We are a young company that grew out of a university robotics laboratory. Research groups want to lift sample tubes, short lengths of pipe and instruments from test pools without scratching or crushing them. We need an underwater soft gripper: compliant fingers, hung from a hoist line and worked from the poolside. Our first users are waiting, and what they report will change the next batch. We expect to make about 20 a year.

Our control box stays above water. It supplies 12 V and an RS-485 pair through a round cable of 6 mm. Its stop button cuts the 12 V, and an object already held must then stay held. The hoist line is a 5 mm braided line with a single upper end.

The water is chlorinated, and the gripper lies in the sun between dives. Users have hand tools only. They must be able to change a damaged finger at the poolside without opening any dry compartment. A jerk on the object must not burst anything.

| Need | Target or limit |
|---|---|
| Payload, as weight in water | 0.5 kg |
| Objects held | round, 40 to 60 mm across |
| Clear opening between fingertips | at least 140 mm |
| Time to close fully | at most 12 s |
| Depth | 5 m |
| Supply | 12 V, at most 2 A |
| Dry mass, without line and cable | at most 1.8 kg |
| Carrying case, inside | 750 x 350 x 120 mm |
| Tilt in water on one line, empty or loaded | at most 10 degrees |
| Grip with the power cut | held |

---

**What the pool asks of the hand**

The payload weighs 5 N. A 60 mm pipe puts its weight about 30 mm from the side of a curled finger. If one finger faces the others, it takes half: 2.5 N x 30 mm = 0.075 N m. The drive must hold without power, and only its motor and electronics need to stay dry.

**1. Water bends the fingers**

Tendons would need anchors and sheaths in every soft finger. Air would change volume with depth. Water taken from the pool does neither, since the fingers feel only the pressure above their surroundings.

**2. One finger passes between two**

Two opposed fingers would let a pipe swivel. I use three, 26 mm apart across the palm, with the single one facing the pair. The gap between the pair is 52 - 22 = 30 mm. The single finger's tip is 25 mm wide, so as drawn it passes with 2.5 mm on each side. Whether soft fingers sway less than that under pressure is not shown; if they touch, the pair must stand wider. The fingers leave the palm 39 degrees from plumb, which opens the tips to about 175 mm.

**3. Ribbed silicone with a base that cannot stretch**

Each finger is Shore 30A silicone, 22 x 22 mm, with ribs at 6 mm pitch. The walls that face each other are 1.2 mm thick and swell. The roof and sides are 2.5 mm and resist. Glass mesh on the inner face stops the base from stretching, so swelling becomes curl.

- A chamber is 17 x 15.5 mm, or 263 mm2, centred 12 mm above the mesh. At 0.9 bar it gives 0.09 x 263 x 12 = 0.28 N m.
- The rubber itself takes an estimated 0.1 N m. That leaves 0.18 against the 0.075 needed.

The chambers need a core that dissolves, and a full-length core could be washed out only through a 3.5 mm waterway. So between its root and its end each finger is six lengths of four ribs, open at both ends. The price is seams. They are stepped laps in mid-rib, where nothing hinges, and the mesh bridges them all.

**4. A syringe measures the water**

A pump at the surface needs a second line down. Six metres of 5 mm hose hold 118 ml, more than the hand takes, and the hose swells. A pump on board needs valves to hold the grip. A bought 100 ml syringe meters, pushes and holds.

Curling a finger by 219 degrees (3.8 rad) takes at least 263 x 12 x 3.8 = 12 ml, or 36 ml for three. I allow twice that for bulging walls and hoses: a 35 mm bore and 78 mm of travel give 75 ml.

**5. A screw that holds by itself**

| Force on the piston | N |
|---|---|
| 0.9 bar on 962 mm2 | 87 |
| Piston, rod seal and wiper, estimated | 40 |
| 5 m of water on the 12 mm rod | 6 |
| Total | 133 |

A NEMA 17 motor with a Tr8 x 2 screw gives 0.2 N m at 240 rpm. At 30% efficiency that is 2π x 0.2 x 0.3 / 0.002 = 190 N peak, and I rate it at 150 N. A screw below 50% efficiency does not run back, so no brake is needed. At 8 mm/s a stroke takes 9.8 s.

The motor lies in line with the syringe. Side by side, their axes would be at least 35 + 19 = 54 mm apart, and 190 N would put 10 N m on the guides. In line the gripper is about 640 mm long, which the 750 mm case allows.

**6. The thrust closes in the front cap**

Two 6 mm guide rods tie the motor plate to the front cap, and three M3 tie rods tie the syringe to the same cap. The can therefore carries none of the thrust. An 8 mm acrylic plate ahead of the syringe's flange takes its 140 N. The top rod gets 23/54 of that, 60 N, or 12 MPa in its thread.

The push rod is anodised aluminium and hollow, so it swallows the lead screw. Two collars stop the carrier at home, and the rod's flange meets the cap at full stroke. The controller counts steps from a home switch; a second switch guards the far end.

The screw would hold a trapped finger even with the power cut. A guard therefore closes the frame from the front cap to the syringe's flange: two printed half shells, 87 mm across. Four M3 screws hold them to the cap's rim, and a cable tie closes them at the syringe's end. To take the guard off, the tie is cut and the screws are taken out. Slots of 4 mm let water and air through, but no finger. The guard adds about 75 g dry and next to nothing in water.

**7. Keeping the can dry**

The can is anodised aluminium, 70 mm outside, with turned acetal caps. An O-ring must not be dragged across screw holes, so the can's mouth is 67.5 mm wide there and narrows to 66 mm beyond them. At 5 m the 2 mm wall between the seals sees 0.05 x 35 / 2 = 0.9 MPa.

**8. A jerk must find a way out**

The controller stops at 0.9 bar, read by a potted sensor. A jerk opens a relief valve at 1.2 bar. A refill valve draws the lost water back on the way home. At 1.2 bar the piston needs 161 N, above the rating but below the peak. Both valves, the bleed screw and the sensor's line share one anodised aluminium block.

**9. Hanging level and carrying the load**

A two-legged bridle meets 100 mm behind the hand and 600 mm above the syringe's axis. In water the gripper weighs an estimated 2.4 N, 150 mm behind the hand. With the payload the centre moves to 2.4 x 150 / 7.4 = 49 mm. Either way it lies 50 mm from the meeting point: atan(50/600) = 5 degrees.

A cable tie round the barrel hangs the hand's bracket from the hanger, so the payload does not bend the 3 mm rods.

**10. Hose and cables**

A 5 x 8 mm silicone hose loops from the block to the palm, clear of the single finger's path. The tether is tied round a horn on the rear cap, which keeps its pull off the gland. Its five-way plug does not fit the motor's four-way socket.

**Making, at 20 a year**

- Silicone: cast, the lengths round printed PVA cores.
- Palm, clamp, bracket, hanger, tray, cup, horn, tips, guard and switch rail: PA12 powder printing, without tooling, so they can change between batches. The wet ones are solid and trap no air.
- Frame plates: laser-cut acrylic; the thrust plate's holes are drilled.
- Caps, push rod and guide rods: turned. Can: drawn tube, drilled and bored. Carrier and valve block: milled.
- Motor plate and seal cover: laser-cut from aluminium and acetal sheet. Driver board: etched and populated.
- Bought: motor with screw and nut, syringe, seals, glands, valves, hoses, sensor, switches and fasteners.

**Assembly**

1. Build seals, guide rods, push rod, switches, motor and board onto the front cap.
2. Fit the tie rods, rear plate, tray and syringe.
3. Lead the sensor's wire in and close the can.
4. Bond the fingers, pass them through the clamp, fit plugs and tips, and press the roots onto the palm.
5. Fit hanger, hand, front plate and valve block, then hoses, strap, bridle and guard.
6. Fill under water: bleed the barrel with the nozzle up, then flush the fingers through their end vents, with tips and plugs out.

**Service**

Six screws release the finger roots outside the can. The syringe slides out sideways once the piston is past half stroke, the power is off, the guard and the nozzle hose are removed, the strap is cut and three nuts are slack. Three screws free the rear cap and give access to the board.

**Check against the brief**

| Target | Verdict |
|---|---|
| 0.5 kg payload | to be tested; 0.18 N m against 0.075; off a hard floor missed until then |
| 40 to 60 mm objects | to be tested; at full curl a finger hangs almost plumb in the middle of its first length, 22 + 12 = 34 mm along its waterway. Its inner face, 5 mm further in, is there 34 x sin 39° - 5 = 16.4 mm from the hand's middle. Opposed fingers would so close to 33 mm, and they grip a 40 mm pipe before the tips reach the palm |
| No scratching or crushing | to be tested on the users' most delicate tubes; the tips are bare printed nylon, and need a silicone cover if they leave marks |
| 140 mm opening | met, about 175 mm |
| 12 s to close | met, 9.8 s |
| 5 m depth | to be tested |
| 12 V, 2 A | to be tested; the screw takes 0.2 N m x 25 rad/s = 5 W of the 24 W |
| 1.8 kg | to be tested; estimated 1.4 to 1.6 kg |
| Carrying case, 750 x 350 x 120 mm | met, about 640 x 290 x 95 mm |
| 10 degrees of tilt | to be tested; 5 calculated |
| Grip without power | screw holds; leakage to be tested |
| Finger change | met, can stays shut |
| Jerk on the object | to be tested; the relief valve opens at 1.2 bar |
| Chlorine and sun | to be tested, the acetal caps first, which must be turned from PVC if they crack; the clear nylon strap that carries the hand must give way to a black, UV-stabilised one |

Weak spots:

- The pair's short tips may fail to scoop a full load off a hard floor, and that lift counts as missed until a trial shows it. The payload test must start from one; if they fail, the pair needs longer tips, which may meet the palm sooner. How long they can be at full curl has still to be worked out, and the model has only the short ones.
- Every finger has seven bonded seams. At 1.2 bar each bears 0.12 x 263 = 32 N, and no finger may go out before it has held that.
- Trapped air softens the grip, so filling needs care.
- Without its guard the frame is open, and hands must stay out while the piston moves. The guard comes off only with tools and has no switch, so the power must stay off while it is away.

design.py (build123d, millimetres) builds the pieces and their assembly, and ends with product, the parts list, where each made piece names the folder of its shop programs. Its other words: bodies: what moves as one, the first standing still; joins: how the copies of a body hold; joints: a tree, each at 0 in the pose drawn; holds_by: the pair that keeps a setting, or hand, or load; stops: copies that meet at the end of a range; couples: gears, screws, belts and cables; followers: pushed along until they touch; cables: drawn only; order: each copy with the way it comes from, and how far; show: about six seconds of the product at work; stands: false if it is held, hung or bolted down; mounted: what a wall, door or bench holds; comes_out: pulls right out; flexes: a piece that bends as the hinge; in_place: wound, tied or threaded where it sits; carries: the load of its use; yearly: how many are made in a year; spec: the ratings, loads, sizes and flows of such a product; drives: what moves each axis; tools: tool points with their payload; unit: two parts of one bought reducer or screw. Part 1 of 3:

FILE: design.py
"""Underwater soft gripper: three ribbed silicone fingers, curled by water from a motor-driven syringe."""

import math

from build123d import *


# x runs along the frame from the middle of the hand toward the nozzle; heights are counted from the syringe's axis.
AXIS_Z = 238  # the axis above the lowest fingertip
STROKE = 78
M3_CLEAR = 3.4
NUT_AF, NUT_H = 5.5, 2.4
LOW = (Align.CENTER, Align.CENTER, Align.MIN)
HIGH = (Align.CENTER, Align.CENTER, Align.MAX)

# Fingers, of platinum-cured silicone, Shore 30A
FINGER_W, FINGER_D, FINGER_R = 22, 22, 3.5  # width, depth over the ribs, radius of the ribs' corners
FINGER_STEP = 26  # from one finger's middle to the next
SPLAY = 39  # a finger leaves the palm at this angle from plumb
RIB_PITCH, SLOT_W, BASE_T = 6, 1.2, 4
BEND_Z = 4.5  # a length bends at all its slots; its hinge lies in its middle, at the foot of its ribs
SECTIONS, RIBS = 6, 4
SECTION_L = RIBS * RIB_PITCH
SLIGHT, BOWED = 2.5, 5  # degrees that a length is curved at rest
FACING_T, OUTER_T = 1.2, 2.5  # a chamber's thin swelling walls, and its roof and sides
CHAMBER_L = RIB_PITCH - SLOT_W - 2 * FACING_T
CHANNEL_D, CHANNEL_Z, RIDGE_D = 3.5, 5, 7  # the waterway from chamber to chamber, and the ridge round it
LAP_L, GLUE_GAP = 1, 0.1  # a seam is a stepped lap in the middle of a rib, whose thick walls neither hinge nor swell; 216 mm2 bear 24 N
TAPE_W, TAPE_T, TAPE_STRANDS = 20, 0.3, 5  # one strip of glass mesh, laid in wet silicone along the inner face, keeps the base from stretching and bridges every seam
ROOT_L, END_L = 22, 10
SOLE_BACK, SOLE_FRONT, SOLE_RIM, SOLE_T, SOLE_SQUEEZE = -8, 28.5, 1.8, 4, 0.6  # the root's sole, a square-edged flange, pinched between palm and clamp; it holds, and need not seal
PORT_X, PORT_D, PORT_L, PORT_BARB_L = 8, 3.4, 11, 8  # the root's port seals on a barb of the palm, whose crests stretch it by 70%, so that it presses with some 1.9 bar
VENT_D, VENT_Z, VENT_HEAD, VENT_HEAD_T = 2.5, 9.5, 5, 1.5  # a finger is flushed through its end; the plug lies captive under the tip
PEG_D, PEG_L, PEG_Y, PEG_Z, PEG_HOLE, PEG_DEPTH = 4, 6, 5.5, 5, 3.6, 6.5  # a tip's two barbed pegs in the finger's end
PEG_HEAD, PEG_RIM, PEG_NECK, POCKET_D, POCKET_L = 6, 0.3, 3.2, 5.4, 1  # a peg's head buttons into a pocket behind the hole's neck, so that a wet tip holds by its form
TIP_PLATE, STRUT = 2.5, 2.6
LONG_TIP_L, COLLAR_L, COLLAR_T, COLLAR_GRIP = 36, 5, 1.5, 0.3
SHORT_TIP_L, SHORT_TIP_D, SHORT_TIP_W = 18, 14, 18
MOST_CURL, MEET_STROKE = 80, 27  # degrees of one length at most; the piston's travel when the tips meet
CURL_RATE = 0.5  # degrees that each length curls for a millimetre of the piston's travel: like chambers at one pressure curl alike
FINGERS = {"green": (-1, 0, SLIGHT, 39), "far red": (1, FINGER_STEP, SLIGHT, 42), "near red": (1, -FINGER_STEP, BOWED, 42)}

# Palm
PALM_Z, PALM_T, PALM_H, CLAMP_T = -54, 4, 10, 6  # its underside, its plate, its bosses; the root clamp
PALM_BACK, PALM_FRONT, PALM_W = -12, 31, 84  # the wing over the red fingers
THUMB_W, EAR_R = 32, 4.5  # the wing over the green finger; the ears round the clamp screws
GALLERY_D, GALLERY_Z, GALLERY_WALL, BARB_BORE = 3.5, 5, 3, 3
INLET_Y = -FINGER_STEP  # the hose comes in over the near finger, clear of the green tip's way
DRAIN_R, DRAIN_W, DRAIN_DEPTH = 4, 1.2, 0.8  # a groove round each barb lets a weep out, so that no pressure builds up on the root's sole
CLAMP_SCREWS = [(x, side * y) for x, y in ((-15, 18), (9, 43), (22, 8.5)) for side in (-1, 1)]
HAND_SCREWS = [(x, y) for x in (-9.5, 9.5) for y in (-11, 11)]
SPACER_D, SPACER_L = 4.5, 10
INSERT_D, INSERT_L = 4, 6  # M3 threaded inserts

# Frame
ROD_D, TOP_Z, LOWER_Y, LOWER_Z = 3, 31, 24, -23
RODS = [(0, TOP_Z), (-LOWER_Y, LOWER_Z), (LOWER_Y, LOWER_Z)]
ROD_DEPTH, TOP_ROD_L, LOWER_ROD_L = 6, 310, 295
PLATE_T, PLATE_R, LOBE_R = 4, 31, 5.5
THRUST_T = 8  # the plate before the syringe's flange bears the whole thrust
SLEEVE_D, SLEEVE_BORE = 6, 3.2  # spacers on the rods, at the cap and at the valve block
REAR_X, FRONT_X, WINDOW_D, FRONT_HOLE = -190, 42, 46, 14
TRAY_X, TRAY_L, BULKHEAD_X = REAR_X + PLATE_T, 63, -168
TRAY_FLOOR, TRAY_T, TRAY_WALL_Y, TRAY_WALL_Z = -29.5, 2.5, 20, -19
TRAY_POSTS, POST_PITCH, POST_L, POST_W, POST_Z = 4, 17, 5, 9, -14
FOOT_L, FOOT_W, FOOT_Z = 19, 26, -36
HANGER_X, HANGER_L, HANGER_W, HANGER_TOP = -13, 18, 10, 40
EYE_X, EYE_Z, EYE_D, EYE_WALL = 1, 44, 5.6, 2.4
BRACKET_T, BRACKET_W, BRACKET_TOP, BRACKET_PLATE = 10, 58, -14.5, (28, 32, 3)
BRACKET_Z = PALM_Z + PALM_H + SPACER_L
SLING_EYE = (21, -31.5)
STRAP_W, STRAP_ROUNDS = 3.6, [(0, 30, 10.4), (0, -1.5, 40)]  # a clear tie round the barrel hangs the hand's bracket from the hanger, so that the payload bends no rod
STRAP_ROOF = 11  # on the cradle's open side the roof of the strap's tunnel ends so far from the middle, where it is still 1.8 thick
GUARD_R, GUARD_T, GUARD_LIP, GUARD_STEP = 43.5, 2, 9.5, 37  # the guard's half shells, their lip round the front cap, and the step that meets its face
GUARD_WEB, GUARD_HOLE, GUARD_NOTCH, GUARD_LEAD = 2.5, 22, 7, (-8.7, -31.2)  # the web behind the syringe's flange, with room for plunger, rods and the sensor's lead
GUARD_TURN, GUARD_GAP = 20, 0.6  # the shells part at this angle from level, so that the upper web covers the syringe's whole way out
GUARD_VENT_L, GUARD_VENT_W = 80, 4  # slots for water and air, too narrow for a finger
GUARD_TIE_D, GUARD_TIE_W, GUARD_GROOVE = 85.4, 4.8, 7.2
GUARD_ANGLES = (60, 160, 240, 340)  # two screws for each shell, in the front cap's rim and clear of the tie rods
LINE_D, KNOT_X, KNOT_Z, LINE_TOP = 5, 7, 72, 119
APEX_X, APEX_Z = -100, 600  # the line leans back, for it is the front leg of a bridle; the rear leg, and the place where they meet

# Syringe
BARREL_D, BORE_D, BARREL_X, BARREL_L, CONE_L = 38, 35, -92, 103, 3
SEAT_PLAY = 0.3
WAY_OUT = 160  # degrees about the axis: the syringe comes out sideways, between the top rod and the near one
FLANGE_D, FLANGE_FLATS, FLANGE_T = 50, 42, 2
NOZZLE_L = 17
PISTON_X, PISTON_L = -81, 11
THUMB_X, THUMB_D, THUMB_T, NECK_W = -189, 32, 2.5, 20
CUP_X, CUP_L, CUP_D, CUP_HUB = -197, 14, 42, 20
SPIGOT_D, SPIGOT_L, SPIGOT_LEAD, CROSS_X, CROSS_SEAT = 8, 7.5, 1.7, 3.3, 7  # the push rod's end in the cup
CROSS_RECESS = 6  # the cross screw's head lies in a channel that is open to the cup's back

# Water circuit
HOSE_D, HOSE_BORE, BARB_D, BARB_L = 8, 5, 5.8, 12
BLOCK_X, BLOCK_L, BLOCK_W, BLOCK_R, BLOCK_LOW, BLOCK_TOP, VALVE_Z, RELIEF_Z = 79, 20, 16, 2, -13, 37, 21, 12
FITTING_HEX, FITTING_H, FITTING_THREAD, PORT_THREAD = 13, 4, 8, 5  # the threads' lengths, M8 x 1 and M5
RING_BORE, RING_CORD, RING_SEAT, RING_DEPTH = 8, 1.5, 11.8, 1.15  # O-ring 8 x 1.5 in a recess under the head of each M8 fitting, squeezed 23%
WORK_BAR, RELIEF_BAR, REFILL_BAR = 0.9, 1.2, 0.03  # where the controller stops, the relief valve opens, and suction opens the refill valve
PORT_DEPTH, RISER_D, RISER_TOP = 6.5, 3, 23
BLEED_SEAT, BLEED_TAPPED, BLEED_HOLE = 7, 5.9, 2
SENSE_D, SENSE_BORE, SENSE_BARB_L = 3.5, 2, 6
SENSOR_X, SENSOR_L, SENSOR_D = -60, 24, 9
SENSOR_AT = (-19.75, -18.75)  # it lies on the near rod
LEAD_D, WIRE_D, LEAD_Y, LEAD_Z = 2, 1.2, 10, -24  # the sensor's lead, a single wire, and their lane toward the board

CAP_X, CAP_D, CAP_T = -205, 80, 11
CAN_D, CAN_BORE, CAN_L = 70, 66, 196
MOUTH_D, MOUTH_L, MOUTH_EDGE, CAN_LEAD_L = 67.5, 6.2, 0.3, 2  # the mouth is wider than the O-ring, which passes the screw holes untouched and meets its lead-in beyond them
PLUG_L, PLUG_D, STEP_L, STEP_D = 14, 65.85, 6, 67.35  # a cap's plug, and its step that fills the mouth
CAN_SCREW_IN, CAN_SCREW_ANGLES = 4, (90, 210, 330)  # the screws lie outside the seal
ORING_BORE, ORING_CORD, GROOVE_IN, GROOVE_W, GROOVE_D = 62, 2, 8.5, 2.8, 62.9  # O-ring 62 x 2, squeezed 22%
LID_D, LID_T, LID_HOLLOW, LID_FLOOR = 76, 5, 56, 12  # the rim stands proud for the fingers to pull on; the floor keeps the screw holes blind
WELL_D, WELL_FLOOR = 32, 7  # between those holes the floor is only as thick as the gland's thread is long
PUSH_D, PUSH_PLAY, PUSH_GUIDE, PUSH_BORE, PUSH_BORE_L = 12, 0.05, 12.1, 8.5, 88  # 12 f8 once anodised; it runs in the cap's bore and swallows the lead screw
PUSH_FLANGE_D, PUSH_FLANGE_T, PUSH_PILOT_L = 24, 6, 2.5  # the flange is the forward stop
PUSH_LEAD_L, PUSH_LEAD = 3, 1.1  # 20 degree bevel for the seal's lips
SEAL_D, SEAL_H, SEAL_GROOVE = 20, 5, 6  # rod seal 12 x 20 x 5
WIPER_H, WIPER_LIP = 4, 2  # wiper 12 x 20 x 4/6 in the same bore, which keeps silt from the seal
SEAL_DEPTH = SEAL_GROOVE + WIPER_H
COVER_D, COVER_BORE, COVER_T, COVER_PCD = 36, 16.5, 3, 28  # keeps wiper and rod seal in
CAP_TAPPED, CAN_TAPPED = 8, 10  # depths of the M3 threads
PENETRATOR_D, PENETRATOR_L, LEAD_HOLE, GLAND_D = 8, 10, 6.8, 12  # threads M8, in its core hole, and M12 x 1.5
TETHER_D, HORN_OUT, HORN_R, HORN_RIM, HORN_GROOVE = 6, 25, 25, 8, 1.5  # the tether's relief: it is tied round a horn, which takes its pull off the gland
HORN_LOW, HORN_TOP, HORN_W, HORN_FOOT, HORN_WEB, HORN_SCREWS, HORN_TIES = 13, 30, 24, 3, 5, [(-8, 19), (8, 19)], (30, 60)
HORN_EYE, HORN_EYE_WALL = (43, 8), 3.2  # for the bridle's rear leg
CAP_CHAMFER, LEAD_IN = 1.5, 0.6
GUIDE_Y, GUIDE_D, GUIDE_PLAY = 26, 6, 0.3
GUIDE_STUD, STUD_RELIEF, GUIDE_TAPPED = 10, 1.5, 10  # an M4 stud at the cap, an M3 hole at the motor
CARRIER_T, CARRIER_HUB, CARRIER_ARM, CARRIER_HOLE, COLLAR_D, COLLAR_W = 8, 28, 12.4, 3.2, 12, 8  # the nut's carrier, and the collars that stop it at home
# Subminiature lever switches 20 x 10, as sold, one for each end of the stroke, under an arm of the carrier
MICRO_HX = -8.6  # lever's hinge along x
MICRO_HY = 7.6  # lever's hinge above the mounting holes
MICRO_REACH = 16  # lever's length from its hinge
MICRO_LIFT = 12.5  # lever's slope at rest
MICRO_WIDE = 3.6  # lever width
MICRO_ROLLER = 0  # roller diameter, 0 for a plain lever
MICRO_RISE = 0  # roller's axis above the lever
MICRO_L = 19.8  # case length
MICRO_H = 10.2  # case height
MICRO_T = 6.4  # case thickness
MICRO_BELOW = 2.9  # mounting holes above the case's foot
MICRO_PITCH = 9.5  # between the mounting holes
MICRO_HOLE = 2.35  # mounting hole
MICRO_PX = -2.5  # plunger from the middle, along x
MICRO_PD = 2  # plunger diameter
MICRO_TX = [-8, 0.8, 8]  # terminals along x
MICRO_TERM_W = 3.2  # terminal width
MICRO_TERM_L = 6.4  # terminal length
MICRO_TERM_T = 0.5  # terminal thickness
MICRO_EYE = 1.6  # hole in the terminal, 0 for none
LEVER_HINGE, LEVER_SWING = (MICRO_HX, MICRO_HY), 10.5
SWITCH_Y, CAM_GAP, CAM_REACH = 18, 8.7, 15.5  # the arm passes so far above the switch's holes, and at the stop so far beyond the lever's hinge
RAIL_W, RAIL_H, RAIL_PEG, RAIL_PEG_L, RAIL_PILOT = 5, 6.5, 3, 4, 1.7  # carries both switches
MOUNT_D, MOUNT_FLATS, MOUNT_T = 65.4, 44, 3  # the motor plate, centred by the can; the leads pass its flats
MOTOR_S, MOTOR_L, MOTOR_PITCH, MOTOR_PILOT, MOTOR_CAPS = 42.3, 40, 31, 22, (8, 9)  # NEMA 17 face
SCREW_D, SCREW_L, SCREW_LEAD = 8, 105, 2  # Tr8 x 2, ordered to length: the stock 100 has only 73 of travel
DRIVE_NUT_D, DRIVE_NUT_T, DRIVE_NUT_BARREL, DRIVE_NUT_L, DRIVE_NUT_PCD = 22, 3.5, 10.2, 10, 16  # standard T8 flange nut
STANDOFF_L, STANDOFF_THREAD, BOARD_D, BOARD_T = 50, 8, 62, 1.6  # the driver board behind the motor
SOCKET_H = 9
# JST XH and PH sockets by reference: place on the board, ways, pitch. The tether's J1 has a fifth, empty way, so that its plug enters no other socket
SOCKETS = {"J1": ((1.25, -4.5), 5, 2.5), "J2": ((0, 19.5), 4, 2.5), "J3": ((-10, -16), 2, 2), "J4": ((-1.5, -16), 2, 2), "J5": ((8, -16), 3, 2)}

CAN_X = CAP_X - CAP_T
INNER_X = CAN_X - PLUG_L
LID_X = CAN_X - CAN_L
CARRIER_X = INNER_X - PUSH_FLANGE_T - STROKE - CARRIER_T
PUSH_X = CARRIER_X + CARRIER_T
PUSH_L = CUP_X - PUSH_X
MOUNT_X = CARRIER_X - COLLAR_W
MOTOR_X = MOUNT_X - MOUNT_T
GUIDE_L = INNER_X - MOUNT_X
BOARD_X = MOTOR_X - STANDOFF_L
SWITCH_Z = -CARRIER_ARM / 2 - CAM_GAP
RAIL_AT, RAIL_L = (SWITCH_Y + (MICRO_T + RAIL_W) / 2, SWITCH_Z), GUIDE_L - 0.3
HOME_X, END_X = CARRIER_X + CAM_REACH + MICRO_HX, PUSH_X + STROKE - CAM_REACH - MICRO_HX
LEVER_PRESSED = round(MICRO_LIFT - math.degrees(math.atan((CAM_GAP - MICRO_HY - 0.15) / CAM_REACH)), 1)
HORN_RIM_Y = (TETHER_D + HORN_RIM) / 2 - HORN_GROOVE
GUARD_L, GUARD_WEB_Z = BARREL_X - CAP_X, BARREL_X - PLATE_T - NUT_H - 0.5 - CAP_X  # counted from the front cap's face
GUARD_TIE_Z = GUARD_WEB_Z - GUARD_WEB / 2


def along(x, y=0, z=0):
    """A place on the frame, with the piece's z toward the nozzle and its y up."""
    return Pos(x, y, AXIS_Z + z) * Plane.YZ.location


def against(x, y=0, z=0):
    """The same, with the piece's z toward the motor."""
    return along(x, y, z) * Rot(0, 180, 0)


def upright(x, y, z):
    return Pos(x, y, AXIS_Z + z)


def point(x, y, z):
    return [x, y, AXIS_Z + z]


def polar(radius, angles):
    return [(radius * math.cos(math.radians(a)), radius * math.sin(math.radians(a))) for a in angles]


def radial(angle, radius):
    """z points outward from the piece's z axis."""
    return Rot(0, 0, angle) * Pos(radius, 0, 0) * Rot(0, 90, 0)


def turned(*profile):
    """The half section of a round piece, from corners (radius, z)."""
    with BuildSketch(Plane.XZ, mode=Mode.PRIVATE) as half:
        Polygon(*profile, align=None)
    return half.sketch


COVER_SCREWS = polar(COVER_PCD / 2, (90, 210, 330))
DRIVE_NUT_SCREWS = polar(DRIVE_NUT_PCD / 2, (0, 90, 180, 270))
MOTOR_SCREWS = [(x * MOTOR_PITCH / 2, y * MOTOR_PITCH / 2) for x in (-1, 1) for y in (-1, 1)]
GUIDES = [(-GUIDE_Y, 0), (GUIDE_Y, 0)]
PLUG_SCREWS = [Pos(0, 0, -CAN_SCREW_IN) * radial(a, STEP_D / 2) for a in CAN_SCREW_ANGLES]
CAN_HOLES = [Pos(0, 0, z) * radial(a, CAN_D / 2) for z in (CAN_SCREW_IN, CAN_L - CAN_SCREW_IN) for a in CAN_SCREW_ANGLES]


# Fingers: x runs toward the tip, z from the smooth inner face to the ribs' backs.

def bend_radius(bow):
    return SECTION_L / math.radians(bow)


def curve(bow, lengths):
    """So many lengths further along a finger that is curved by bow degrees a length."""
    centre = Pos(0, 0, -bend_radius(bow))
    return centre * Rot(0, bow * lengths, 0) * centre.inverse()


def root_place(side, y):
    """The root, whose waterway points at the middle of the palm's underside."""
    return Pos(0, y, 0) * Rot(0, 0, 90 - 90 * side) * Rot(0, 90 - SPLAY, 0) * Pos(0, 0, -CHANNEL_Z)


def finger_place(name, lengths=None):
    side, y, bow, _ = FINGERS[name]
    root = upright(0, 0, PALM_Z) * root_place(side, y)
    return root if lengths is None else root * Pos(ROOT_L, 0, 0) * curve(bow, lengths)


def finger_outline(grow=0):
    with BuildSketch(mode=Mode.PRIVATE) as outline:
        with Locations((0, FINGER_D / 2)):
            Rectangle(FINGER_W + 2 * grow, FINGER_D + 2 * grow)
        fillet(outline.vertices().group_by(Axis.Y)[-1], FINGER_R + grow)
    return outline.sketch


def chamber_outline():
    with BuildSketch(mode=Mode.PRIVATE) as outline:
        with Locations((0, (BASE_T + FINGER_D - OUTER_T) / 2)):
            RectangleRounded(FINGER_W - 2 * OUTER_T, FINGER_D - OUTER_T - BASE_T, FINGER_R - OUTER_T)
    return outline.sketch


def lap_outline(grow=0):
    """The step of a seam runs round the middle of the walls."""
    low, high = BASE_T / 2, FINGER_D - OUTER_T / 2
    with BuildSketch(mode=Mode.PRIVATE) as outline:
        with Locations((0, (low + high) / 2)):
            RectangleRounded(FINGER_W - OUTER_T + 2 * grow, high - low + 2 * grow, FINGER_R - OUTER_T / 2 + grow)
    return outline.sketch


def bend_axis(bow):
    return Axis((0, 0, -bend_radius(bow)), (0, 1, 0))


def rib_plane(bow, rib):
    """Across a length, so many ribs from its first seam."""
    return curve(bow, rib / RIBS - 0.5) * Plane.YZ.location


def section_core(bow, prints=1):
    """The room inside a length of finger: three chambers, half a one at each seam, the waterway and the first seam's rebate; it runs on past both ends by prints."""
    with BuildPart(mode=Mode.PRIVATE) as core:
        with BuildSketch(Plane(rib_plane(bow, 0))):
            with Locations((0, CHANNEL_Z)):
                Circle(CHANNEL_D / 2)
        revolve(axis=bend_axis(bow), revolution_arc=bow)
        for rib in range(RIBS + 1):
            extrude(rib_plane(bow, rib) * chamber_outline(), amount=CHAMBER_L / 2, both=True)
        extrude(rib_plane(bow, 0) * Pos(0, 0, LAP_L) * lap_outline(GLUE_GAP), amount=-2 * LAP_L - prints)
        extrude(rib_plane(bow, RIBS) * chamber_outline(), amount=LAP_L + prints)
    return core.part


def section_skin(bow):
    start = rib_plane(bow, 0)
    with BuildPart(mode=Mode.PRIVATE) as skin:
        revolve(start * finger_outline(), bend_axis(bow), bow)
        for slot in range(RIBS):
            with BuildSketch(Plane(curve(bow, (slot + 0.5) / RIBS - 0.5) * Plane.XZ.location)):
                with Locations((0, BASE_T + FINGER_D / 2)):
                    SlotOverall(FINGER_D, SLOT_W, rotation=90)
            extrude(amount=FINGER_W, both=True, mode=Mode.SUBTRACT)
        with BuildSketch(Plane(start)):
            with Locations((0, CHANNEL_Z)):
                Circle(RIDGE_D / 2)
        revolve(axis=bend_axis(bow), revolution_arc=bow)
        extrude(rib_plane(bow, RIBS) * lap_outline(), amount=LAP_L - GLUE_GAP)
    return skin.part


def make_section(bow=SLIGHT):
    with BuildPart() as section:
        add(section_skin(bow))
        add(section_core(bow), mode=Mode.SUBTRACT)
    return section.part


def make_bowed_section():
    return make_section(BOWED)


def sole_outline(grow=0):
    """A root's sole, as it lies under the palm with its finger toward +x."""
    with BuildSketch(mode=Mode.PRIVATE) as outline:
        with Locations(((SOLE_BACK + SOLE_FRONT) / 2, 0)):
            RectangleRounded(SOLE_FRONT - SOLE_BACK + 2 * grow, FINGER_W + 2 * (SOLE_RIM + grow), SOLE_RIM + grow)
    return outline.sketch


ON_PALM = root_place(1, 0).inverse()


def root_skin():
    with BuildPart(mode=Mode.PRIVATE) as root:
        extrude(Plane.YZ.offset(ROOT_L) * finger_outline(), amount=-2 * ROOT_L)
        split(bisect_by=Plane(ON_PALM), keep=Keep.BOTTOM)
        extrude(ON_PALM * sole_outline(), amount=-SOLE_T)
        extrude(Plane.YZ.offset(ROOT_L) * lap_outline(), amount=LAP_L - GLUE_GAP)
    return root.part


def root_core(prints=1):
    """Half a chamber, and the waterway back to the port."""
    port_at = PORT_X / math.sin(math.radians(SPLAY))
    with BuildPart(mode=Mode.PRIVATE) as core:
        extrude(Plane.YZ.offset(ROOT_L - CHAMBER_L / 2) * chamber_outline(), amount=CHAMBER_L + prints)
        with Locations(Pos(port_at, 0, CHANNEL_Z) * Rot(0, 90, 0)):
            Cylinder(CHANNEL_D / 2, ROOT_L - port_at - CHAMBER_L / 4, align=LOW)
    return core.part


def make_root():
    with BuildPart() as root:
        add(root_skin())
        add(root_core(), mode=Mode.SUBTRACT)
        with Locations(ON_PALM * Pos(PORT_X, 0)):
            Hole(PORT_D / 2, PORT_L)
    return root.part


def end_core(prints=1):
    """The last seam's rebate, and half a chamber."""
    with BuildPart(mode=Mode.PRIVATE) as core:
        extrude(Plane.YZ * chamber_outline(), amount=CHAMBER_L / 2)
        extrude(Plane.YZ.offset(LAP_L) * lap_outline(GLUE_GAP), amount=-LAP_L - prints)
    return core.part


def end_pins(prints=1):
    """The vent with its plug's recess, and the holes and pockets for the tip's pegs."""
    with BuildPart(mode=Mode.PRIVATE) as pins:
        for y, z, d, depth in ((0, VENT_Z, VENT_D, END_L - CHAMBER_L / 2), (0, VENT_Z, VENT_HEAD, VENT_HEAD_T), *[(y, PEG_Z, PEG_HOLE, PEG_DEPTH) for y in (-PEG_Y, PEG_Y)]):
            with Locations(Pos(END_L - depth, y, z) * Rot(0, 90, 0)):
                Cylinder(d / 2, depth + prints, align=LOW)
        with Locations(*[Pos(END_L - PEG_NECK, y, PEG_Z) * Rot(0, -90, 0) for y in (-PEG_Y, PEG_Y)]):
            Cone(POCKET_D / 2, PEG_HOLE / 2, POCKET_L, align=LOW)
    return pins.part


def make_finger_end():
    with BuildPart() as end:
        extrude(Plane.YZ * finger_outline(), amount=END_L)
        add([end_core(), end_pins()], mode=Mode.SUBTRACT)
    return end.part


def make_tip(length, low, high, width, collar=0):
    """An open claw of four struts on a plate with two barbed pegs."""
    nose = low + STRUT * 1.8
    with BuildPart() as tip:
        with BuildSketch(Plane.XZ) as side:
            with BuildLine():
                Polyline((length, nose), (length, low + STRUT / 2), (TIP_PLATE, low), (0, low), (0, high), (TIP_PLATE, high))
                SagittaArc((TIP_PLATE, high), (length, nose), length / 14)
            make_face()
            fillet(side.vertices().group_by(Axis.X)[-1], 1.5)
            with BuildLine():  # the window
                corner, top = (length - 1.8 * STRUT, low + 1.3 * STRUT), (TIP_PLATE, high - 1.2 * STRUT)
                Polyline(corner, (TIP_PLATE, low + STRUT), top)
                SagittaArc(top, corner, length / 18)
            make_face(mode=Mode.SUBTRACT)
        extrude(amount=width, both=True)
        with BuildSketch(Plane.XY) as plan:
            Polygon((0, -width / 2), (TIP_PLATE, -width / 2), (length + 1, -STRUT), (length + 1, STRUT), (TIP_PLATE, width / 2), (0, width / 2), align=None)
            Polygon((TIP_PLATE, STRUT - width / 2), (length - 2 * STRUT, -1), (length - 2 * STRUT, 1), (TIP_PLATE, width / 2 - STRUT), align=None, mode=Mode.SUBTRACT)
        extrude(amount=2 * high, both=True, mode=Mode.INTERSECT)
        if collar:
            with BuildSketch(Plane.YZ):
                with Locations((0, (low + high) / 2)):
                    Rectangle(width, high - low)
                add(finger_outline(-COLLAR_GRIP), mode=Mode.SUBTRACT)
            extrude(amount=-collar)
        peg = turned((0, 0), (PEG_D / 2, 0), (PEG_D / 2, PEG_NECK), (PEG_HEAD / 2, PEG_NECK), (PEG_HEAD / 2, PEG_NECK + PEG_RIM), (PEG_HOLE / 2 - 0.4, PEG_L), (0, PEG_L))
        for y in (-PEG_Y, PEG_Y):
            revolve(Pos(0, y, PEG_Z) * Rot(0, -90, 0) * peg, Axis((0, y, PEG_Z), (1, 0, 0)))
    return tip.part


def make_long_tip():
    return make_tip(LONG_TIP_L, -COLLAR_T, FINGER_D + COLLAR_T, FINGER_W + 2 * COLLAR_T, COLLAR_L)


def make_short_tip():
    return make_tip(SHORT_TIP_L, 0, SHORT_TIP_D, SHORT_TIP_W)


# Hand: origin in the palm's underside.

def palm_outline():
    with BuildSketch(mode=Mode.PRIVATE) as outline:
        with Locations(((PALM_BACK + PALM_FRONT) / 2, 0)):
            RectangleRounded(PALM_FRONT - PALM_BACK, PALM_W, 5)
        RectangleRounded(2 * PALM_FRONT, THUMB_W, 5)
        with Locations(*CLAMP_SCREWS):
            Circle(EAR_R)
    return outline.sketch


def barb(bore, crest, length, waterway):
    """Half section of a hose tail that stands on z = 0."""
    return turned((waterway / 2, 0), (bore / 2, 0), (bore / 2, length / 3), (crest / 2, length / 3), (bore / 2, 2 * length / 3),
                  (crest / 2, 2 * length / 3), (bore / 2 - 0.1, length), (waterway / 2, length))


def root_seats():
    """Where each root's sole lies under the palm."""
    return [Pos(0, y) * Rot(0, 0, 90 - 90 * side) for side, y, _, _ in FINGERS.values()]


def make_palm():
    ridge = GALLERY_D / 2 + GALLERY_WALL
    with BuildPart() as palm:
        extrude(palm_outline(), amount=PALM_T)
        with BuildSketch(Plane.XY.offset(GALLERY_Z)):
            SlotCenterToCenter(2 * FINGER_STEP, 2 * ridge, rotation=90)
            with Locations(*[seat * Pos(PORT_X / 2, 0) for seat in root_seats()]):
                SlotCenterToCenter(PORT_X, 2 * ridge)
            with Locations(((PALM_FRONT + 2) / 2, INLET_Y)):
                Rectangle(PALM_FRONT + 2, 2 * ridge)
        extrude(amount=ridge, both=True)
        with Locations(*HAND_SCREWS):
            Cylinder(INSERT_D + 0.5, PALM_H, align=LOW)
        inlet = Pos(PALM_FRONT + 2, INLET_Y, GALLERY_Z) * Rot(0, 90, 0)
        revolve(inlet * barb(HOSE_BORE, BARB_D, BARB_L, BARB_BORE), Axis(inlet.position, (1, 0, 0)))
        with Locations(inlet * Pos(0, 0, BARB_L / 3)):
            Cylinder(BARB_D / 2, BARB_L / 3, align=HIGH)  # a stout root for the barb
            Cylinder(BARB_BORE / 2, PALM_FRONT + 2 + BARB_L / 3, align=HIGH, mode=Mode.SUBTRACT)
        with Locations(Pos(0, 0, GALLERY_Z) * Rot(90, 0, 0)):
            Cylinder(GALLERY_D / 2, 2 * FINGER_STEP + GALLERY_D, mode=Mode.SUBTRACT)
        for seat in root_seats():
            port = seat * Pos(PORT_X, 0)
            revolve(port * Rot(180, 0, 0) * barb(HOSE_BORE, BARB_D, PORT_BARB_L, BARB_BORE), Axis(port.position, (0, 0, 1)))
            with Locations(seat * Pos(0, 0, GALLERY_Z) * Rot(0, 90, 0)):
                Cylinder(BARB_BORE / 2 + 0.1, PORT_X + GALLERY_D / 2, align=LOW, mode=Mode.SUBTRACT)
            with Locations(port):
                Cylinder(BARB_BORE / 2, GALLERY_Z, align=LOW, mode=Mode.SUBTRACT)
            with BuildSketch(Plane(port)):
                Circle(DRAIN_R + DRAIN_W)
                Rectangle(PALM_FRONT, DRAIN_W, align=(Align.MIN, Align.CENTER))
                Circle(DRAIN_R, mode=Mode.SUBTRACT)
            extrude(amount=DRAIN_DEPTH, mode=Mode.SUBTRACT)
        with Locations(*[(x, y, PALM_H) for x, y in HAND_SCREWS]):
            Hole(INSERT_D / 2, INSERT_L + 2)
        with Locations(*CLAMP_SCREWS):
            Hole(M3_CLEAR / 2)
    return palm.part


def make_root_clamp():
    with BuildPart() as clamp:
        extrude(palm_outline(), amount=-CLAMP_T)
        for (side, y, _, _), seat in zip(FINGERS.values(), root_seats()):
            extrude(root_place(side, y) * Plane.YZ.location * finger_outline(0.2), amount=2 * ROOT_L, both=True, mode=Mode.SUBTRACT)
            extrude(seat * sole_outline(0.5), amount=SOLE_SQUEEZE - SOLE_T, mode=Mode.SUBTRACT)
        with Locations(*CLAMP_SCREWS):
            Hole(M3_CLEAR / 2)
    return clamp.part


# Frame: origin on the syringe's axis, z along it, y up.

def plate_outline():
    """A disc with a lobe for each tie rod."""
    with BuildSketch(mode=Mode.PRIVATE) as outline:
        Circle(PLATE_R)
        with Locations(*RODS):
            Circle(LOBE_R)
        fillet([v for v in outline.vertices() if abs(math.hypot(v.X, v.Y) - PLATE_R) < 0.01], 12)
        with Locations(*RODS):
            Circle(M3_CLEAR / 2, mode=Mode.SUBTRACT)
    return outline.sketch


def make_rear_plate():
    with BuildPart() as plate:
        with BuildSketch():
            add(plate_outline())
            Circle(WINDOW_D / 2, mode=Mode.SUBTRACT)
            SlotCenterPoint((LEAD_Y / 2, LEAD_Z / 2), (LEAD_Y, LEAD_Z), 5, mode=Mode.SUBTRACT)  # way for the sensor's lead
        extrude(amount=PLATE_T)
    return plate.part


def barrel_seat():
    """The barrel's seat, open on the side where the syringe comes out."""
    with BuildSketch(mode=Mode.PRIVATE) as seat:
        SlotCenterPoint(*polar(PLATE_R, [WAY_OUT]), (0, 0), BARREL_D + SEAT_PLAY)
    return seat.sketch


def make_flange_plate(thickness=PLATE_T):
    with BuildPart() as plate:
        with BuildSketch() as outline:
            add(plate_outline())
            add(barrel_seat(), mode=Mode.SUBTRACT)
            fillet([v for side in outline.edges().filter_by(GeomType.LINE) for v in side.vertices() if math.hypot(v.X, v.Y) > BARREL_D / 2 + 1], 0.8)
        extrude(amount=thickness)
    return plate.part


def make_thrust_plate():
    return make_flange_plate(THRUST_T)


def syringe_flange(play=0):
    with BuildSketch(mode=Mode.PRIVATE) as flange:
        Circle((FLANGE_D + play) / 2)
        Rectangle(2 * FLANGE_D, FLANGE_FLATS + play, mode=Mode.INTERSECT)
    return flange.sketch


def make_flange_spacer():
    """Lies round the syringe's flange, clamped between the two plates. It only hooks over the rods, and comes out with the syringe when three nuts are slack."""
    with BuildPart() as plate:
        with BuildSketch():
            add(plate_outline())
            add(syringe_flange(2 * SEAT_PLAY), rotation=WAY_OUT - 90, mode=Mode.SUBTRACT)
            for (x, y), outward in zip(RODS, (-1, 1, 0)):
                with Locations(Pos(x, y) * Rot(0, 0, WAY_OUT) * Pos(0, outward * LOBE_R)):
                    Rectangle(2 * PLATE_R, M3_CLEAR + 2 * LOBE_R * abs(outward), align=(Align.MAX, Align.CENTER), mode=Mode.SUBTRACT)
        extrude(amount=FLANGE_T)
    return plate.part


def make_front_plate():
    with BuildPart() as plate:
        with BuildSketch():
            add(plate_outline())
            Circle(FRONT_HOLE / 2, mode=Mode.SUBTRACT)
            with Locations(SENSOR_AT):
                Circle(SENSE_D / 2 + 0.25, mode=Mode.SUBTRACT)
        extrude(amount=PLATE_T)
    return plate.part


def make_tray():
    """The bulkhead that braces the rods, and the tray that guards the plunger and the sensor's lead from below."""
    bulkhead, width = BULKHEAD_X - TRAY_X, 2 * LOWER_Y + POST_W
    posts = [TRAY_L - POST_L - k * POST_PITCH for k in range(TRAY_POSTS)]
    with BuildPart() as tray:
        with BuildSketch(Plane.XY.offset(bulkhead)):
            add(plate_outline())
            Circle(WINDOW_D / 2, mode=Mode.SUBTRACT)
            with Locations((0, (FOOT_Z + TRAY_FLOOR) / 2)):
                Rectangle(FOOT_W - 8, TRAY_FLOOR - FOOT_Z)
        extrude(amount=PLATE_T)
        with Locations((0, FOOT_Z + TRAY_T / 2, bulkhead + 1)):
            Box(FOOT_W, TRAY_T, FOOT_L)
        with BuildSketch():
            with Locations((0, TRAY_FLOOR)):
                Rectangle(width, TRAY_T, align=(Align.CENTER, Align.MIN))
                with GridLocations(2 * TRAY_WALL_Y - TRAY_T, 0, 2, 1):
                    Rectangle(TRAY_T, TRAY_WALL_Z - TRAY_FLOOR, align=(Align.CENTER, Align.MIN))
        extrude(amount=TRAY_L)
        for start, top in [(0, TRAY_WALL_Z + 1), *[(z, POST_Z) for z in posts]]:
            with BuildSketch(Plane.XY.offset(start)) as post:
                with Locations((-LOWER_Y, TRAY_FLOOR), (LOWER_Y, TRAY_FLOOR)):
                    Rectangle(POST_W, top - TRAY_FLOOR, align=(Align.CENTER, Align.MIN))
                fillet(post.vertices().group_by(Axis.Y)[-1], 3)
            extrude(amount=POST_L)
        with BuildSketch():
            with Locations(*RODS[1:]):
                Circle(M3_CLEAR / 2)
            SlotCenterPoint((LEAD_Y / 2, LEAD_Z / 2), (LEAD_Y, LEAD_Z), 5)
        extrude(amount=TRAY_L, mode=Mode.SUBTRACT)
    return tray.part


def loop_outline(rounds, grow):
    """A band drawn taut round one or two circles (x, y, diameter)."""
    with BuildSketch(mode=Mode.PRIVATE) as loop:
        for x, y, across in rounds:
            with Locations((x, y)):
                Circle(across / 2 + grow)
        if len(rounds) > 1:
            (ax, ay, a), (bx, by, b) = rounds
            turn, lean = math.atan2(by - ay, bx - ax), math.acos((a - b) / 2 / math.hypot(bx - ax, by - ay))
            ends = [(ax, ay, a, -1), (bx, by, b, -1), (bx, by, b, 1), (ax, ay, a, 1)]
            Polygon(*[(u + (e / 2 + grow) * math.cos(turn + s * lean), v + (e / 2 + grow) * math.sin(turn + s * lean)) for u, v, e, s in ends], align=None)
    return loop.sketch


def strap_way():
    """The tunnel that the strap takes through hanger and bracket."""
    with BuildSketch(mode=Mode.PRIVATE) as way:
        add(loop_outline(STRAP_ROUNDS, 1.6))
        add(loop_outline(STRAP_ROUNDS, 0), mode=Mode.SUBTRACT)
    return way.sketch


def make_hanger():
    """Sits on the top rod and saddles the barrel; the line is tied to its eye. x along the frame, z up."""
    nose, leg, under = 6, 4, TOP_Z - 5
    with BuildPart() as hanger:
        with BuildSketch(Plane.XZ):
            Polygon((0, TOP_Z + 4), (-nose, TOP_Z + 4), (-nose, TOP_Z + 5.2), (nose, HANGER_TOP), (HANGER_L, HANGER_TOP), (HANGER_L, under), (0, under), align=None)
            with Locations((leg / 2, under), (leg * 2.5, under)):
                Rectangle(leg, under - BARREL_D / 2 + 2, align=(Align.CENTER, Align.MAX))
        extrude(amount=HANGER_W / 2, both=True)
        with BuildSketch(Plane.XZ):
            with Locations((EYE_X - HANGER_X, EYE_Z)):
                Circle(EYE_D / 2 + EYE_WALL)
        extrude(amount=2.5, both=True)
        with Locations(Pos(EYE_X - HANGER_X, 0, EYE_Z) * Rot(90, 0, 0)):
            Hole(EYE_D / 2)
        with BuildSketch(Plane.YZ):
            add(barrel_seat())
            with Locations(RODS[0]):
                Circle(M3_CLEAR / 2)
        extrude(amount=HANGER_L, mode=Mode.SUBTRACT)
        extrude(Plane.YZ.offset(-HANGER_X) * strap_way(), amount=STRAP_W / 2 + 0.3, both=True, mode=Mode.SUBTRACT)
    return hanger.part


def make_hand_bracket():
    """Cradles the barrel on the lower rods and carries the hand."""
    length, width, thick = BRACKET_PLATE
    with BuildPart() as bracket:
        with BuildSketch() as beam:
            with Locations((0, BRACKET_Z)):
                Rectangle(BRACKET_W, BRACKET_TOP - BRACKET_Z, align=(Align.CENTER, Align.MIN))
            fillet(beam.vertices(), 5)
            with Locations(SLING_EYE, (-SLING_EYE[0], SLING_EYE[1])):
                Circle(EYE_D / 2 + EYE_WALL)
                Circle(EYE_D / 2, mode=Mode.SUBTRACT)
            add(barrel_seat(), mode=Mode.SUBTRACT)
            with Locations(*RODS[1:]):
                Circle(M3_CLEAR / 2, mode=Mode.SUBTRACT)
            with Locations(SENSOR_AT):
                Circle(SENSE_D / 2 + 0.35, mode=Mode.SUBTRACT)
        extrude(amount=BRACKET_T / 2, both=True)
        with BuildSketch():
            add(loop_outline(STRAP_ROUNDS, 0.8))
            with Locations((-STRAP_ROOF, 0)):
                Rectangle(BRACKET_W, BRACKET_W, align=(Align.MAX, Align.CENTER), mode=Mode.INTERSECT)  # the tunnel's mouth
            add(strap_way())
        extrude(amount=STRAP_W / 2 + 0.3, both=True, mode=Mode.SUBTRACT)
        with BuildSketch(Plane.XZ.offset(-BRACKET_Z)):
            RectangleRounded(width, length, 3)
            with Locations(*[(y, x) for x, y in HAND_SCREWS]):
                Circle(M3_CLEAR / 2, mode=Mode.SUBTRACT)
        extrude(amount=-thick)
    return bracket.part


def make_plunger_cup():
    """Pushes and pulls the plunger by its thumb flange. The slot opens the way that the syringe comes out, so the cup stays screwed to the push rod."""
    slot = THUMB_X - CUP_X
    with BuildPart() as cup:
        revolve(turned((0, 0), (CUP_HUB / 2, 0), (CUP_D / 2, slot - 3), (CUP_D / 2, CUP_L - 0.5), (CUP_D / 2 - 0.5, CUP_L), (0, CUP_L)), Axis.Z)
        revolve(turned((0, 0), (SPIGOT_D / 2 + 0.4, 0), (SPIGOT_D / 2 + 0.1, 0.3), (SPIGOT_D / 2 + 0.1, slot), (0, slot)), Axis.Z, mode=Mode.SUBTRACT)
        for width, depth in ((THUMB_D + 0.6, THUMB_T + 0.4), (NECK_W + 1, CUP_L)):
            with BuildSketch(Plane.XY.offset(slot)):
                SlotCenterPoint(*polar(CUP_D, [WAY_OUT]), (0, 0), width)
            extrude(amount=depth, mode=Mode.SUBTRACT)
        seat = Pos(0, 0, CROSS_X) * radial(180, CROSS_SEAT)
        with Locations(seat):
            Cylinder(M3_CLEAR / 2, CROSS_SEAT, align=HIGH, mode=Mode.SUBTRACT)
        with BuildSketch(Plane(seat)):
            SlotCenterPoint((CROSS_X, 0), (0, 0), CROSS_RECESS)
        extrude(amount=CUP_D, mode=Mode.SUBTRACT)
    return cup.part


def make_guard(side=1):
    """The upper half shell of the guard round the frame, or the lower one with side -1. Rods and lead pass its web through notches as it comes off."""
    inner, seat = GUARD_R - GUARD_T, GUARD_TIE_D / 2
    with BuildPart() as guard:
        revolve(turned((CAP_D / 2, -GUARD_LIP), (GUARD_R, -GUARD_LIP), (GUARD_R, GUARD_L), (inner, GUARD_L), (inner, GUARD_WEB_Z), (GUARD_HOLE, GUARD_WEB_Z),
                       (GUARD_HOLE, GUARD_WEB_Z - GUARD_WEB), (inner, GUARD_WEB_Z - GUARD_WEB), (inner, GUARD_WEB), (GUARD_STEP, GUARD_WEB), (GUARD_STEP, 0), (CAP_D / 2, 0)), Axis.Z)
        low, high = GUARD_TIE_Z - GUARD_GROOVE / 2, GUARD_TIE_Z + GUARD_GROOVE / 2
        revolve(turned((seat, low), (GUARD_R + 1, low), (GUARD_R + 1, high), (seat, high)), Axis.Z, mode=Mode.SUBTRACT)
        with Locations(*[Pos(0, 0, -GUARD_LIP / 2) * radial(a, GUARD_R) for a in GUARD_ANGLES]):
            Hole(M3_CLEAR / 2, GUARD_R - CAP_D / 2 + 1)
        with Locations(*[Pos(0, 0, GUARD_L / 2) * radial(a, inner - 1) for a in range(0, 360, 30)]):
            Box(GUARD_VENT_L, GUARD_VENT_W, GUARD_T + 2, align=LOW, mode=Mode.SUBTRACT)
        split(bisect_by=Plane(Rot(0, 0, GUARD_TURN) * Pos(0, side * GUARD_GAP / 2, 0) * Rot(-90 * side, 0, 0)), keep=Keep.TOP)
        with BuildSketch(Plane.XY.offset(GUARD_WEB_Z)):
            with Locations(*[Pos(x, y) * Rot(0, 0, GUARD_TURN) for x, y in [*RODS, GUARD_LEAD]]):
                Circle(GUARD_NOTCH / 2)
                Rectangle(GUARD_NOTCH, 2 * GUARD_R, align=(Align.CENTER, Align.MAX if side > 0 else Align.MIN))
        extrude(amount=-GUARD_WEB, mode=Mode.SUBTRACT)
    return guard.part


def make_guard_bottom():
    return make_guard(-1)


def make_valve_block():
    """Hangs on the top rod; a riser joins the through port to the relief and refill valves, the bleed screw and the sense line. x along the frame, z up."""
    half, side = BLOCK_L / 2, BLOCK_W / 2
    with BuildPart() as block:
        with BuildSketch(Plane.XY.offset(BLOCK_LOW)):
            RectangleRounded(BLOCK_L, BLOCK_W, BLOCK_R)
        extrude(amount=BLOCK_TOP - BLOCK_LOW)
        for at, way, d, depth in [
            ((-half, 0, TOP_Z), (1, 0, 0), M3_CLEAR, BLOCK_L),
            ((-half, 0, 0), (1, 0, 0), 8, BLOCK_L),  # M8 x 1
            ((0, 0, BLOCK_LOW), (0, 0, 1), RISER_D, RISER_TOP - BLOCK_LOW),
            ((0, 0, BLOCK_LOW), (0, 0, 1), 4.2, PORT_DEPTH + 2), ((0, 0, BLOCK_LOW), (0, 0, 1), 5, PORT_DEPTH),  # M5
            ((0, -side, RELIEF_Z), (0, 1, 0), 5, BLOCK_W),  # M5
            ((half, 0, VALVE_Z), (-1, 0, 0), BLEED_HOLE, half), ((half, 0, VALVE_Z), (-1, 0, 0), 3.3, BLEED_SEAT), ((half, 0, VALVE_Z), (-1, 0, 0), 4, BLEED_TAPPED),  # M4
        ]:
            with Locations(Plane(at, z_dir=way)):
                Cylinder(d / 2, depth, align=LOW, mode=Mode.SUBTRACT)
    return block.part


# Drive: z toward the nozzle, but away from it for the rear cap and the tether horn; y up.

def plug_profile():
    """The part of a cap that enters the can, from its shoulder at z = 0 toward -z, with its step, the O-ring's groove and a lead-in."""
    r, floor = PLUG_D / 2, GROOVE_D / 2
    return [(STEP_D / 2, 0), (STEP_D / 2, (STEP_D - PLUG_D) / 2 - STEP_L), (r, -STEP_L), (r, -GROOVE_IN), (floor, -GROOVE_IN), (floor, -GROOVE_IN - GROOVE_W), (r, -GROOVE_IN - GROOVE_W), (r, 1 - PLUG_L), (r - LEAD_IN, -PLUG_L)]


def make_front_cap():
    r, seal, bore = CAP_D / 2, SEAL_D / 2, PUSH_GUIDE / 2
    with BuildPart() as cap:
        revolve(turned((seal + LEAD_IN, CAP_T), (r - CAP_CHAMFER, CAP_T), (r, CAP_T - CAP_CHAMFER), (r, 1), (r - 1, 0), *plug_profile(), (bore + 0.5, -PLUG_L), (bore, 0.5 - PLUG_L),
                       (bore, CAP_T - SEAL_DEPTH), (seal, CAP_T - SEAL_DEPTH), (seal, CAP_T - 1)), Axis.Z)
        with Locations(*[(x, y, CAP_T) for x, y in RODS + COVER_SCREWS]):
            Hole(1.5, CAP_TAPPED + 1)
        with Locations(*[Pos(0, 0, CAP_T - GUARD_LIP / 2) * radial(a, CAP_D / 2) for a in GUARD_ANGLES]):
            Hole(1.5, CAP_TAPPED + 1)
        with Locations((LEAD_Y, LEAD_Z, CAP_T)):
            Hole(PENETRATOR_D / 2, PENETRATOR_L + 2)
            Hole(LEAD_HOLE / 2)
        with Locations(*[(x, y, -PLUG_L) for x, y in GUIDES]):
            Cylinder(2, GUIDE_STUD + 2.5, align=LOW, mode=Mode.SUBTRACT)
        with Locations((*RAIL_AT, -PLUG_L)):
            Cylinder(RAIL_PEG / 2 + 0.1, RAIL_PEG_L + 0.5, align=LOW, mode=Mode.SUBTRACT)
        with Locations(*PLUG_SCREWS):
            Hole(1.5, CAN_TAPPED + 1)
    return cap.part


def make_rear_cap():
    r = LID_D / 2
    with BuildPart() as cap:
        revolve(turned((GLAND_D / 2, LID_T), (r - CAP_CHAMFER, LID_T), (r, LID_T - CAP_CHAMFER), (r, 0.5), (r - 0.5, 0), *plug_profile(), (LID_HOLLOW / 2, -PLUG_L),
                       (LID_HOLLOW / 2, LID_T - LID_FLOOR), (WELL_D / 2, LID_T - LID_FLOOR), (WELL_D / 2, LID_T - WELL_FLOOR), (GLAND_D / 2, LID_T - WELL_FLOOR)), Axis.Z)
        with Locations(*PLUG_SCREWS):
            Hole(1.5, CAN_TAPPED + 1)
        with Locations(*[(x, y, LID_T) for x, y in HORN_SCREWS]):
            Hole(1.5, CAP_TAPPED + 1)
    return cap.part


def round_horn(angle):
    """So far round the tether's bend, with z along the tether and y toward the horn."""
    return Pos(0, HORN_R, HORN_OUT) * Rot(-angle, 0, 0) * Pos(0, -HORN_R, 0)


def make_tether_horn():
    """Stands on the rear cap, above the gland; the tether lies in its grooved rim, two ties pass through its window, and the bridle is tied to its eye."""
    bend, rim_r = Axis((0, HORN_R, HORN_OUT), (-1, 0, 0)), HORN_R - HORN_RIM_Y
    with BuildPart() as horn:
        with BuildSketch():
            with Locations((0, (HORN_LOW + HORN_TOP) / 2)):
                RectangleRounded(HORN_W, HORN_TOP - HORN_LOW, 5)
            with Locations(*HORN_SCREWS):
                Circle(M3_CLEAR / 2, mode=Mode.SUBTRACT)
        extrude(amount=HORN_FOOT)
        with BuildSketch(Plane.YZ):
            with BuildLine():
                Polyline((HORN_RIM_Y, HORN_OUT), (HORN_LOW, HORN_OUT - 5), (HORN_LOW, 0), (HORN_TOP, 0), (HORN_TOP, HORN_OUT + rim_r - 5), (HORN_R, HORN_OUT + rim_r))
                RadiusArc((HORN_R, HORN_OUT + rim_r), (HORN_RIM_Y, HORN_OUT), -rim_r)
            make_face()
            with Locations((HORN_R - rim_r / 2, HORN_OUT + rim_r / 2)):
                SlotOverall(rim_r, 7, rotation=45, mode=Mode.SUBTRACT)
            add(loop_outline([(*HORN_EYE, EYE_D), (HORN_TOP - 3, HORN_EYE[1] + 2, 2 * EYE_D)], HORN_EYE_WALL))
            with Locations(HORN_EYE):
                Circle(EYE_D / 2, mode=Mode.SUBTRACT)
        extrude(amount=HORN_WEB / 2, both=True)
        with BuildSketch(Plane(round_horn(0))):
            with Locations((0, HORN_RIM_Y)):
                Circle(HORN_RIM / 2)
            Circle(TETHER_D / 2 + 0.1, mode=Mode.SUBTRACT)
        revolve(axis=bend, revolution_arc=90)
    return horn.part


def make_can():
    mouth = [(CAN_BORE / 2, MOUTH_L + CAN_LEAD_L), (MOUTH_D / 2, MOUTH_L), (MOUTH_D / 2, MOUTH_EDGE), (MOUTH_D / 2 + MOUTH_EDGE, 0), (CAN_D / 2, 0)]
    with BuildPart() as can:
        revolve(turned(*mouth, *[(r, CAN_L - z) for r, z in mouth[::-1]]), Axis.Z)
        with Locations(*CAN_HOLES):
            Hole(M3_CLEAR / 2, 4)
    return can.part


def make_seal_cover():
    with BuildPart() as cover:
        with BuildSketch():
            Circle(COVER_D / 2)
            Circle(COVER_BORE / 2, mode=Mode.SUBTRACT)
            with Locations(*COVER_SCREWS):
                Circle(M3_CLEAR / 2, mode=Mode.SUBTRACT)
        extrude(amount=COVER_T)
    return cover.part


def make_push_rod():
    r, flange, spigot, end = (PUSH_D - PUSH_PLAY) / 2, PUSH_FLANGE_D / 2, SPIGOT_D / 2, PUSH_L + SPIGOT_L
    pilot = DRIVE_NUT_BARREL / 2 + 0.05
    with BuildPart() as rod:
        revolve(turned((pilot, 0), (flange, 0), (flange, PUSH_FLANGE_T), (r, PUSH_FLANGE_T), (r, PUSH_L - PUSH_LEAD_L), (r - PUSH_LEAD, PUSH_L), (spigot, PUSH_L), (spigot, end - SPIGOT_LEAD), (spigot - SPIGOT_LEAD, end), (0, end),
                       (0, PUSH_BORE_L + 2.55), (PUSH_BORE / 2, PUSH_BORE_L), (PUSH_BORE / 2, PUSH_PILOT_L), (pilot, PUSH_PILOT_L)), Axis.Z)
        with Locations(*DRIVE_NUT_SCREWS):
            Cylinder(1.5, PUSH_FLANGE_T, align=LOW, mode=Mode.SUBTRACT)
        with Locations(Pos(0, 0, PUSH_L + CROSS_X) * radial(180, spigot)):
            Hole(1.5, SPIGOT_D)
    return rod.part


def make_carrier():
    """Runs on the guide rods, keeps the nut from turning, and presses the switches' levers."""
    with BuildPart() as carrier:
        with BuildSketch() as outline:
            Circle(CARRIER_HUB / 2)
            SlotCenterToCenter(2 * GUIDE_Y, CARRIER_ARM)
            fillet([v for v in outline.vertices() if abs(math.hypot(v.X, v.Y) - CARRIER_HUB / 2) < 0.01 and abs(v.Y) > 1], 6)
        extrude(amount=CARRIER_T)
        Hole(DRIVE_NUT_BARREL / 2 + 0.1)
        with Locations(*GUIDES):
            Hole((GUIDE_D + GUIDE_PLAY) / 2)
        with Locations(*DRIVE_NUT_SCREWS):
            Hole(CARRIER_HOLE / 2)
    return carrier.part


def make_guide_rod():
    r = GUIDE_D / 2
    with BuildPart() as rod:
        revolve(turned((0, GUIDE_TAPPED), (1.5, GUIDE_TAPPED), (1.5, 0), (r - 0.4, 0), (r, 0.4), (r, GUIDE_L), (1.5, GUIDE_L), (1.5, GUIDE_L + STUD_RELIEF),
                       (2, GUIDE_L + STUD_RELIEF), (2, GUIDE_L + GUIDE_STUD - 0.5), (1.5, GUIDE_L + GUIDE_STUD), (0, GUIDE_L + GUIDE_STUD)), Axis.Z)
    return rod.part


def make_switch_rail():
    """Screwed to the motor plate at z = 0 and pegged in the front cap."""
    with BuildPart() as rail:
        Box(RAIL_W, RAIL_H, RAIL_L, align=LOW)
        revolve(Pos(0, 0, RAIL_L) * turned((0, 0), (RAIL_PEG / 2, 0), (RAIL_PEG / 2, RAIL_PEG_L - 0.5), (RAIL_PEG / 2 - 0.5, RAIL_PEG_L), (0, RAIL_PEG_L)), Axis.Z)
        Cylinder(RAIL_PILOT / 2, 7.5, align=LOW, mode=Mode.SUBTRACT)
        with Locations(*[Pos(0, 0, x - MOUNT_X + side * MICRO_PITCH / 2) * Rot(0, 90, 0) for x in (HOME_X, END_X) for side in (-1, 1)]):
            Hole(RAIL_PILOT / 2)
    return rail.part


def lead_notches(radius):
    """Ways past the board: above for the motor's lead, below for those of sensor and switches."""
    with BuildSketch(mode=Mode.PRIVATE) as notches:
        SlotCenterPoint((0, radius), (0, 27.5), 7)
        SlotCenterPoint((LEAD_Y, -radius), (LEAD_Y, LEAD_Z - 1), 7)
    return notches.sketch

def make_motor_plate():
    with BuildPart() as plate:
        with BuildSketch():
            Circle(MOUNT_D / 2)
            Rectangle(2 * MOUNT_D, MOUNT_FLATS, mode=Mode.INTERSECT)
            Circle(MOTOR_PILOT / 2 + 0.15, mode=Mode.SUBTRACT)
            with Locations(*MOTOR_SCREWS, *GUIDES):
                Circle(M3_CLEAR / 2, mode=Mode.SUBTRACT)
            with Locations(RAIL_AT):
                Circle(1.2, mode=Mode.SUBTRACT)
        extrude(amount=MOUNT_T)
    return plate.part


def make_board():
    with BuildPart() as board:
        with BuildSketch():
            Circle(BOARD_D / 2)
            with Locations(*GUIDES):
                Circle(1.6, mode=Mode.SUBTRACT)
            add(mirror(lead_notches(BOARD_D / 2), Plane.YZ, mode=Mode.PRIVATE), mode=Mode.SUBTRACT)
        extrude(amount=BOARD_T)
    return board.part


# Bought parts

def make_screw(length, head="cap", d=3):
    """ISO 4762 cap screw, ISO 7380 button head screw or ISO 4026 set screw."""
    shank = [(0, -length), (d / 2 - 0.35, -length), (d / 2, 0.35 - length), (d / 2, 0)]
    crown, key = {"cap": ([(2.75, 0), (2.75, 2.7), (2.5, 3), (0, 3)], 2.5), "button": ([(2.85, 0), (2.85, 0.3), (2.3, 1.1), (1.3, 1.65), (0, 1.65)], 2), "set": ([(0, 0)], 1.5)}[head]
    with BuildPart() as screw:
        revolve(turned(*shank, *crown), Axis.Z)
        with BuildSketch(Plane.XY.offset(crown[-1][1])):
            RegularPolygon(key / 2, 6, major_radius=False)
        extrude(amount=-1.2, mode=Mode.SUBTRACT)
    return screw.part


def make_tapping_screw(length, d=2.2):
    with BuildPart() as screw:
        revolve(turned((0, -length), (0.2, -length), (d / 2, 0.8 * d - length), (d / 2, 0), (2.1, 0), (2.1, 1.05), (1.4, 1.8), (0, 1.8)), Axis.Z)
        with BuildSketch(Plane.XY.offset(1.8)):
            Rectangle(2, 0.5)
            Rectangle(0.5, 2)
        extrude(amount=-1, mode=Mode.SUBTRACT)
    return screw.part


def hexagon(flats, low, high):
    with BuildPart(mode=Mode.PRIVATE) as prism:
        with BuildSketch(Plane.XY.offset(low)):
            RegularPolygon(flats / 2, 6, major_radius=False)
        extrude(amount=high - low)
    return prism.part


def make_nut():
    with BuildPart() as nut:
        add(hexagon(NUT_AF, 0, NUT_H))
        Hole(ROD_D / 2)
    return nut.part


def make_lock_nut():
    with BuildPart() as nut:
        add(hexagon(NUT_AF, 0, NUT_H))
        revolve(turned((0, NUT_H), (2.6, NUT_H), (2.6, 3.6), (2.2, 4), (0, 4)), Axis.Z)
        Hole(ROD_D / 2)
    return nut.part


def make_tube(outside, bore, length):
    with BuildPart() as tube:
        Cylinder(outside / 2, length, align=LOW)
        if bore:
            Hole(bore / 2)
    return tube.part


def make_tie_rod(length):
    with BuildPart() as rod:
        Cylinder(ROD_D / 2, length, align=HIGH)
    return rod.part


def make_insert():
    with BuildPart() as insert:
        Cylinder(INSERT_D / 2, INSERT_L, align=HIGH)
        Hole(1.5)
    return insert.part


def make_standoff():
    with BuildPart() as standoff:
        add(hexagon(NUT_AF, 0, STANDOFF_L))
        Cylinder(1.5, STANDOFF_THREAD, align=HIGH)
        with Locations((0, 0, STANDOFF_L)):
            Hole(1.5, STANDOFF_THREAD)
    return standoff.part


def make_stop_collar():
    with BuildPart() as collar:
        add(make_tube(COLLAR_D, GUIDE_D + 0.05, COLLAR_W))
        with Locations(Pos(0, 0, COLLAR_W / 2) * radial(90, COLLAR_D / 2)):
            Hole(1.5, COLLAR_D / 2)
    return collar.part


def make_o_ring():
    with BuildPart() as ring:
        Torus((GROOVE_D + CAN_BORE) / 4, ORING_CORD / 2)
    return ring.part


def make_port_ring():
    with BuildPart() as ring:
        Torus((RING_BORE + RING_CORD) / 2, RING_CORD / 2)
    return ring.part


def make_wiper():
    """Its lip leans out toward the water."""
    inner, outer, tip = PUSH_D / 2, SEAL_D / 2 + 0.1, WIPER_H + WIPER_LIP
    with BuildPart() as wiper:
        revolve(turned((inner + 0.8, 0), (outer - 0.4, 0), (outer, 0.5), (outer, WIPER_H), (inner + 1.7, WIPER_H), (inner + 0.6, tip), (inner - 0.3, tip), (inner + 0.8, WIPER_H - 1)), Axis.Z)
    return wiper.part
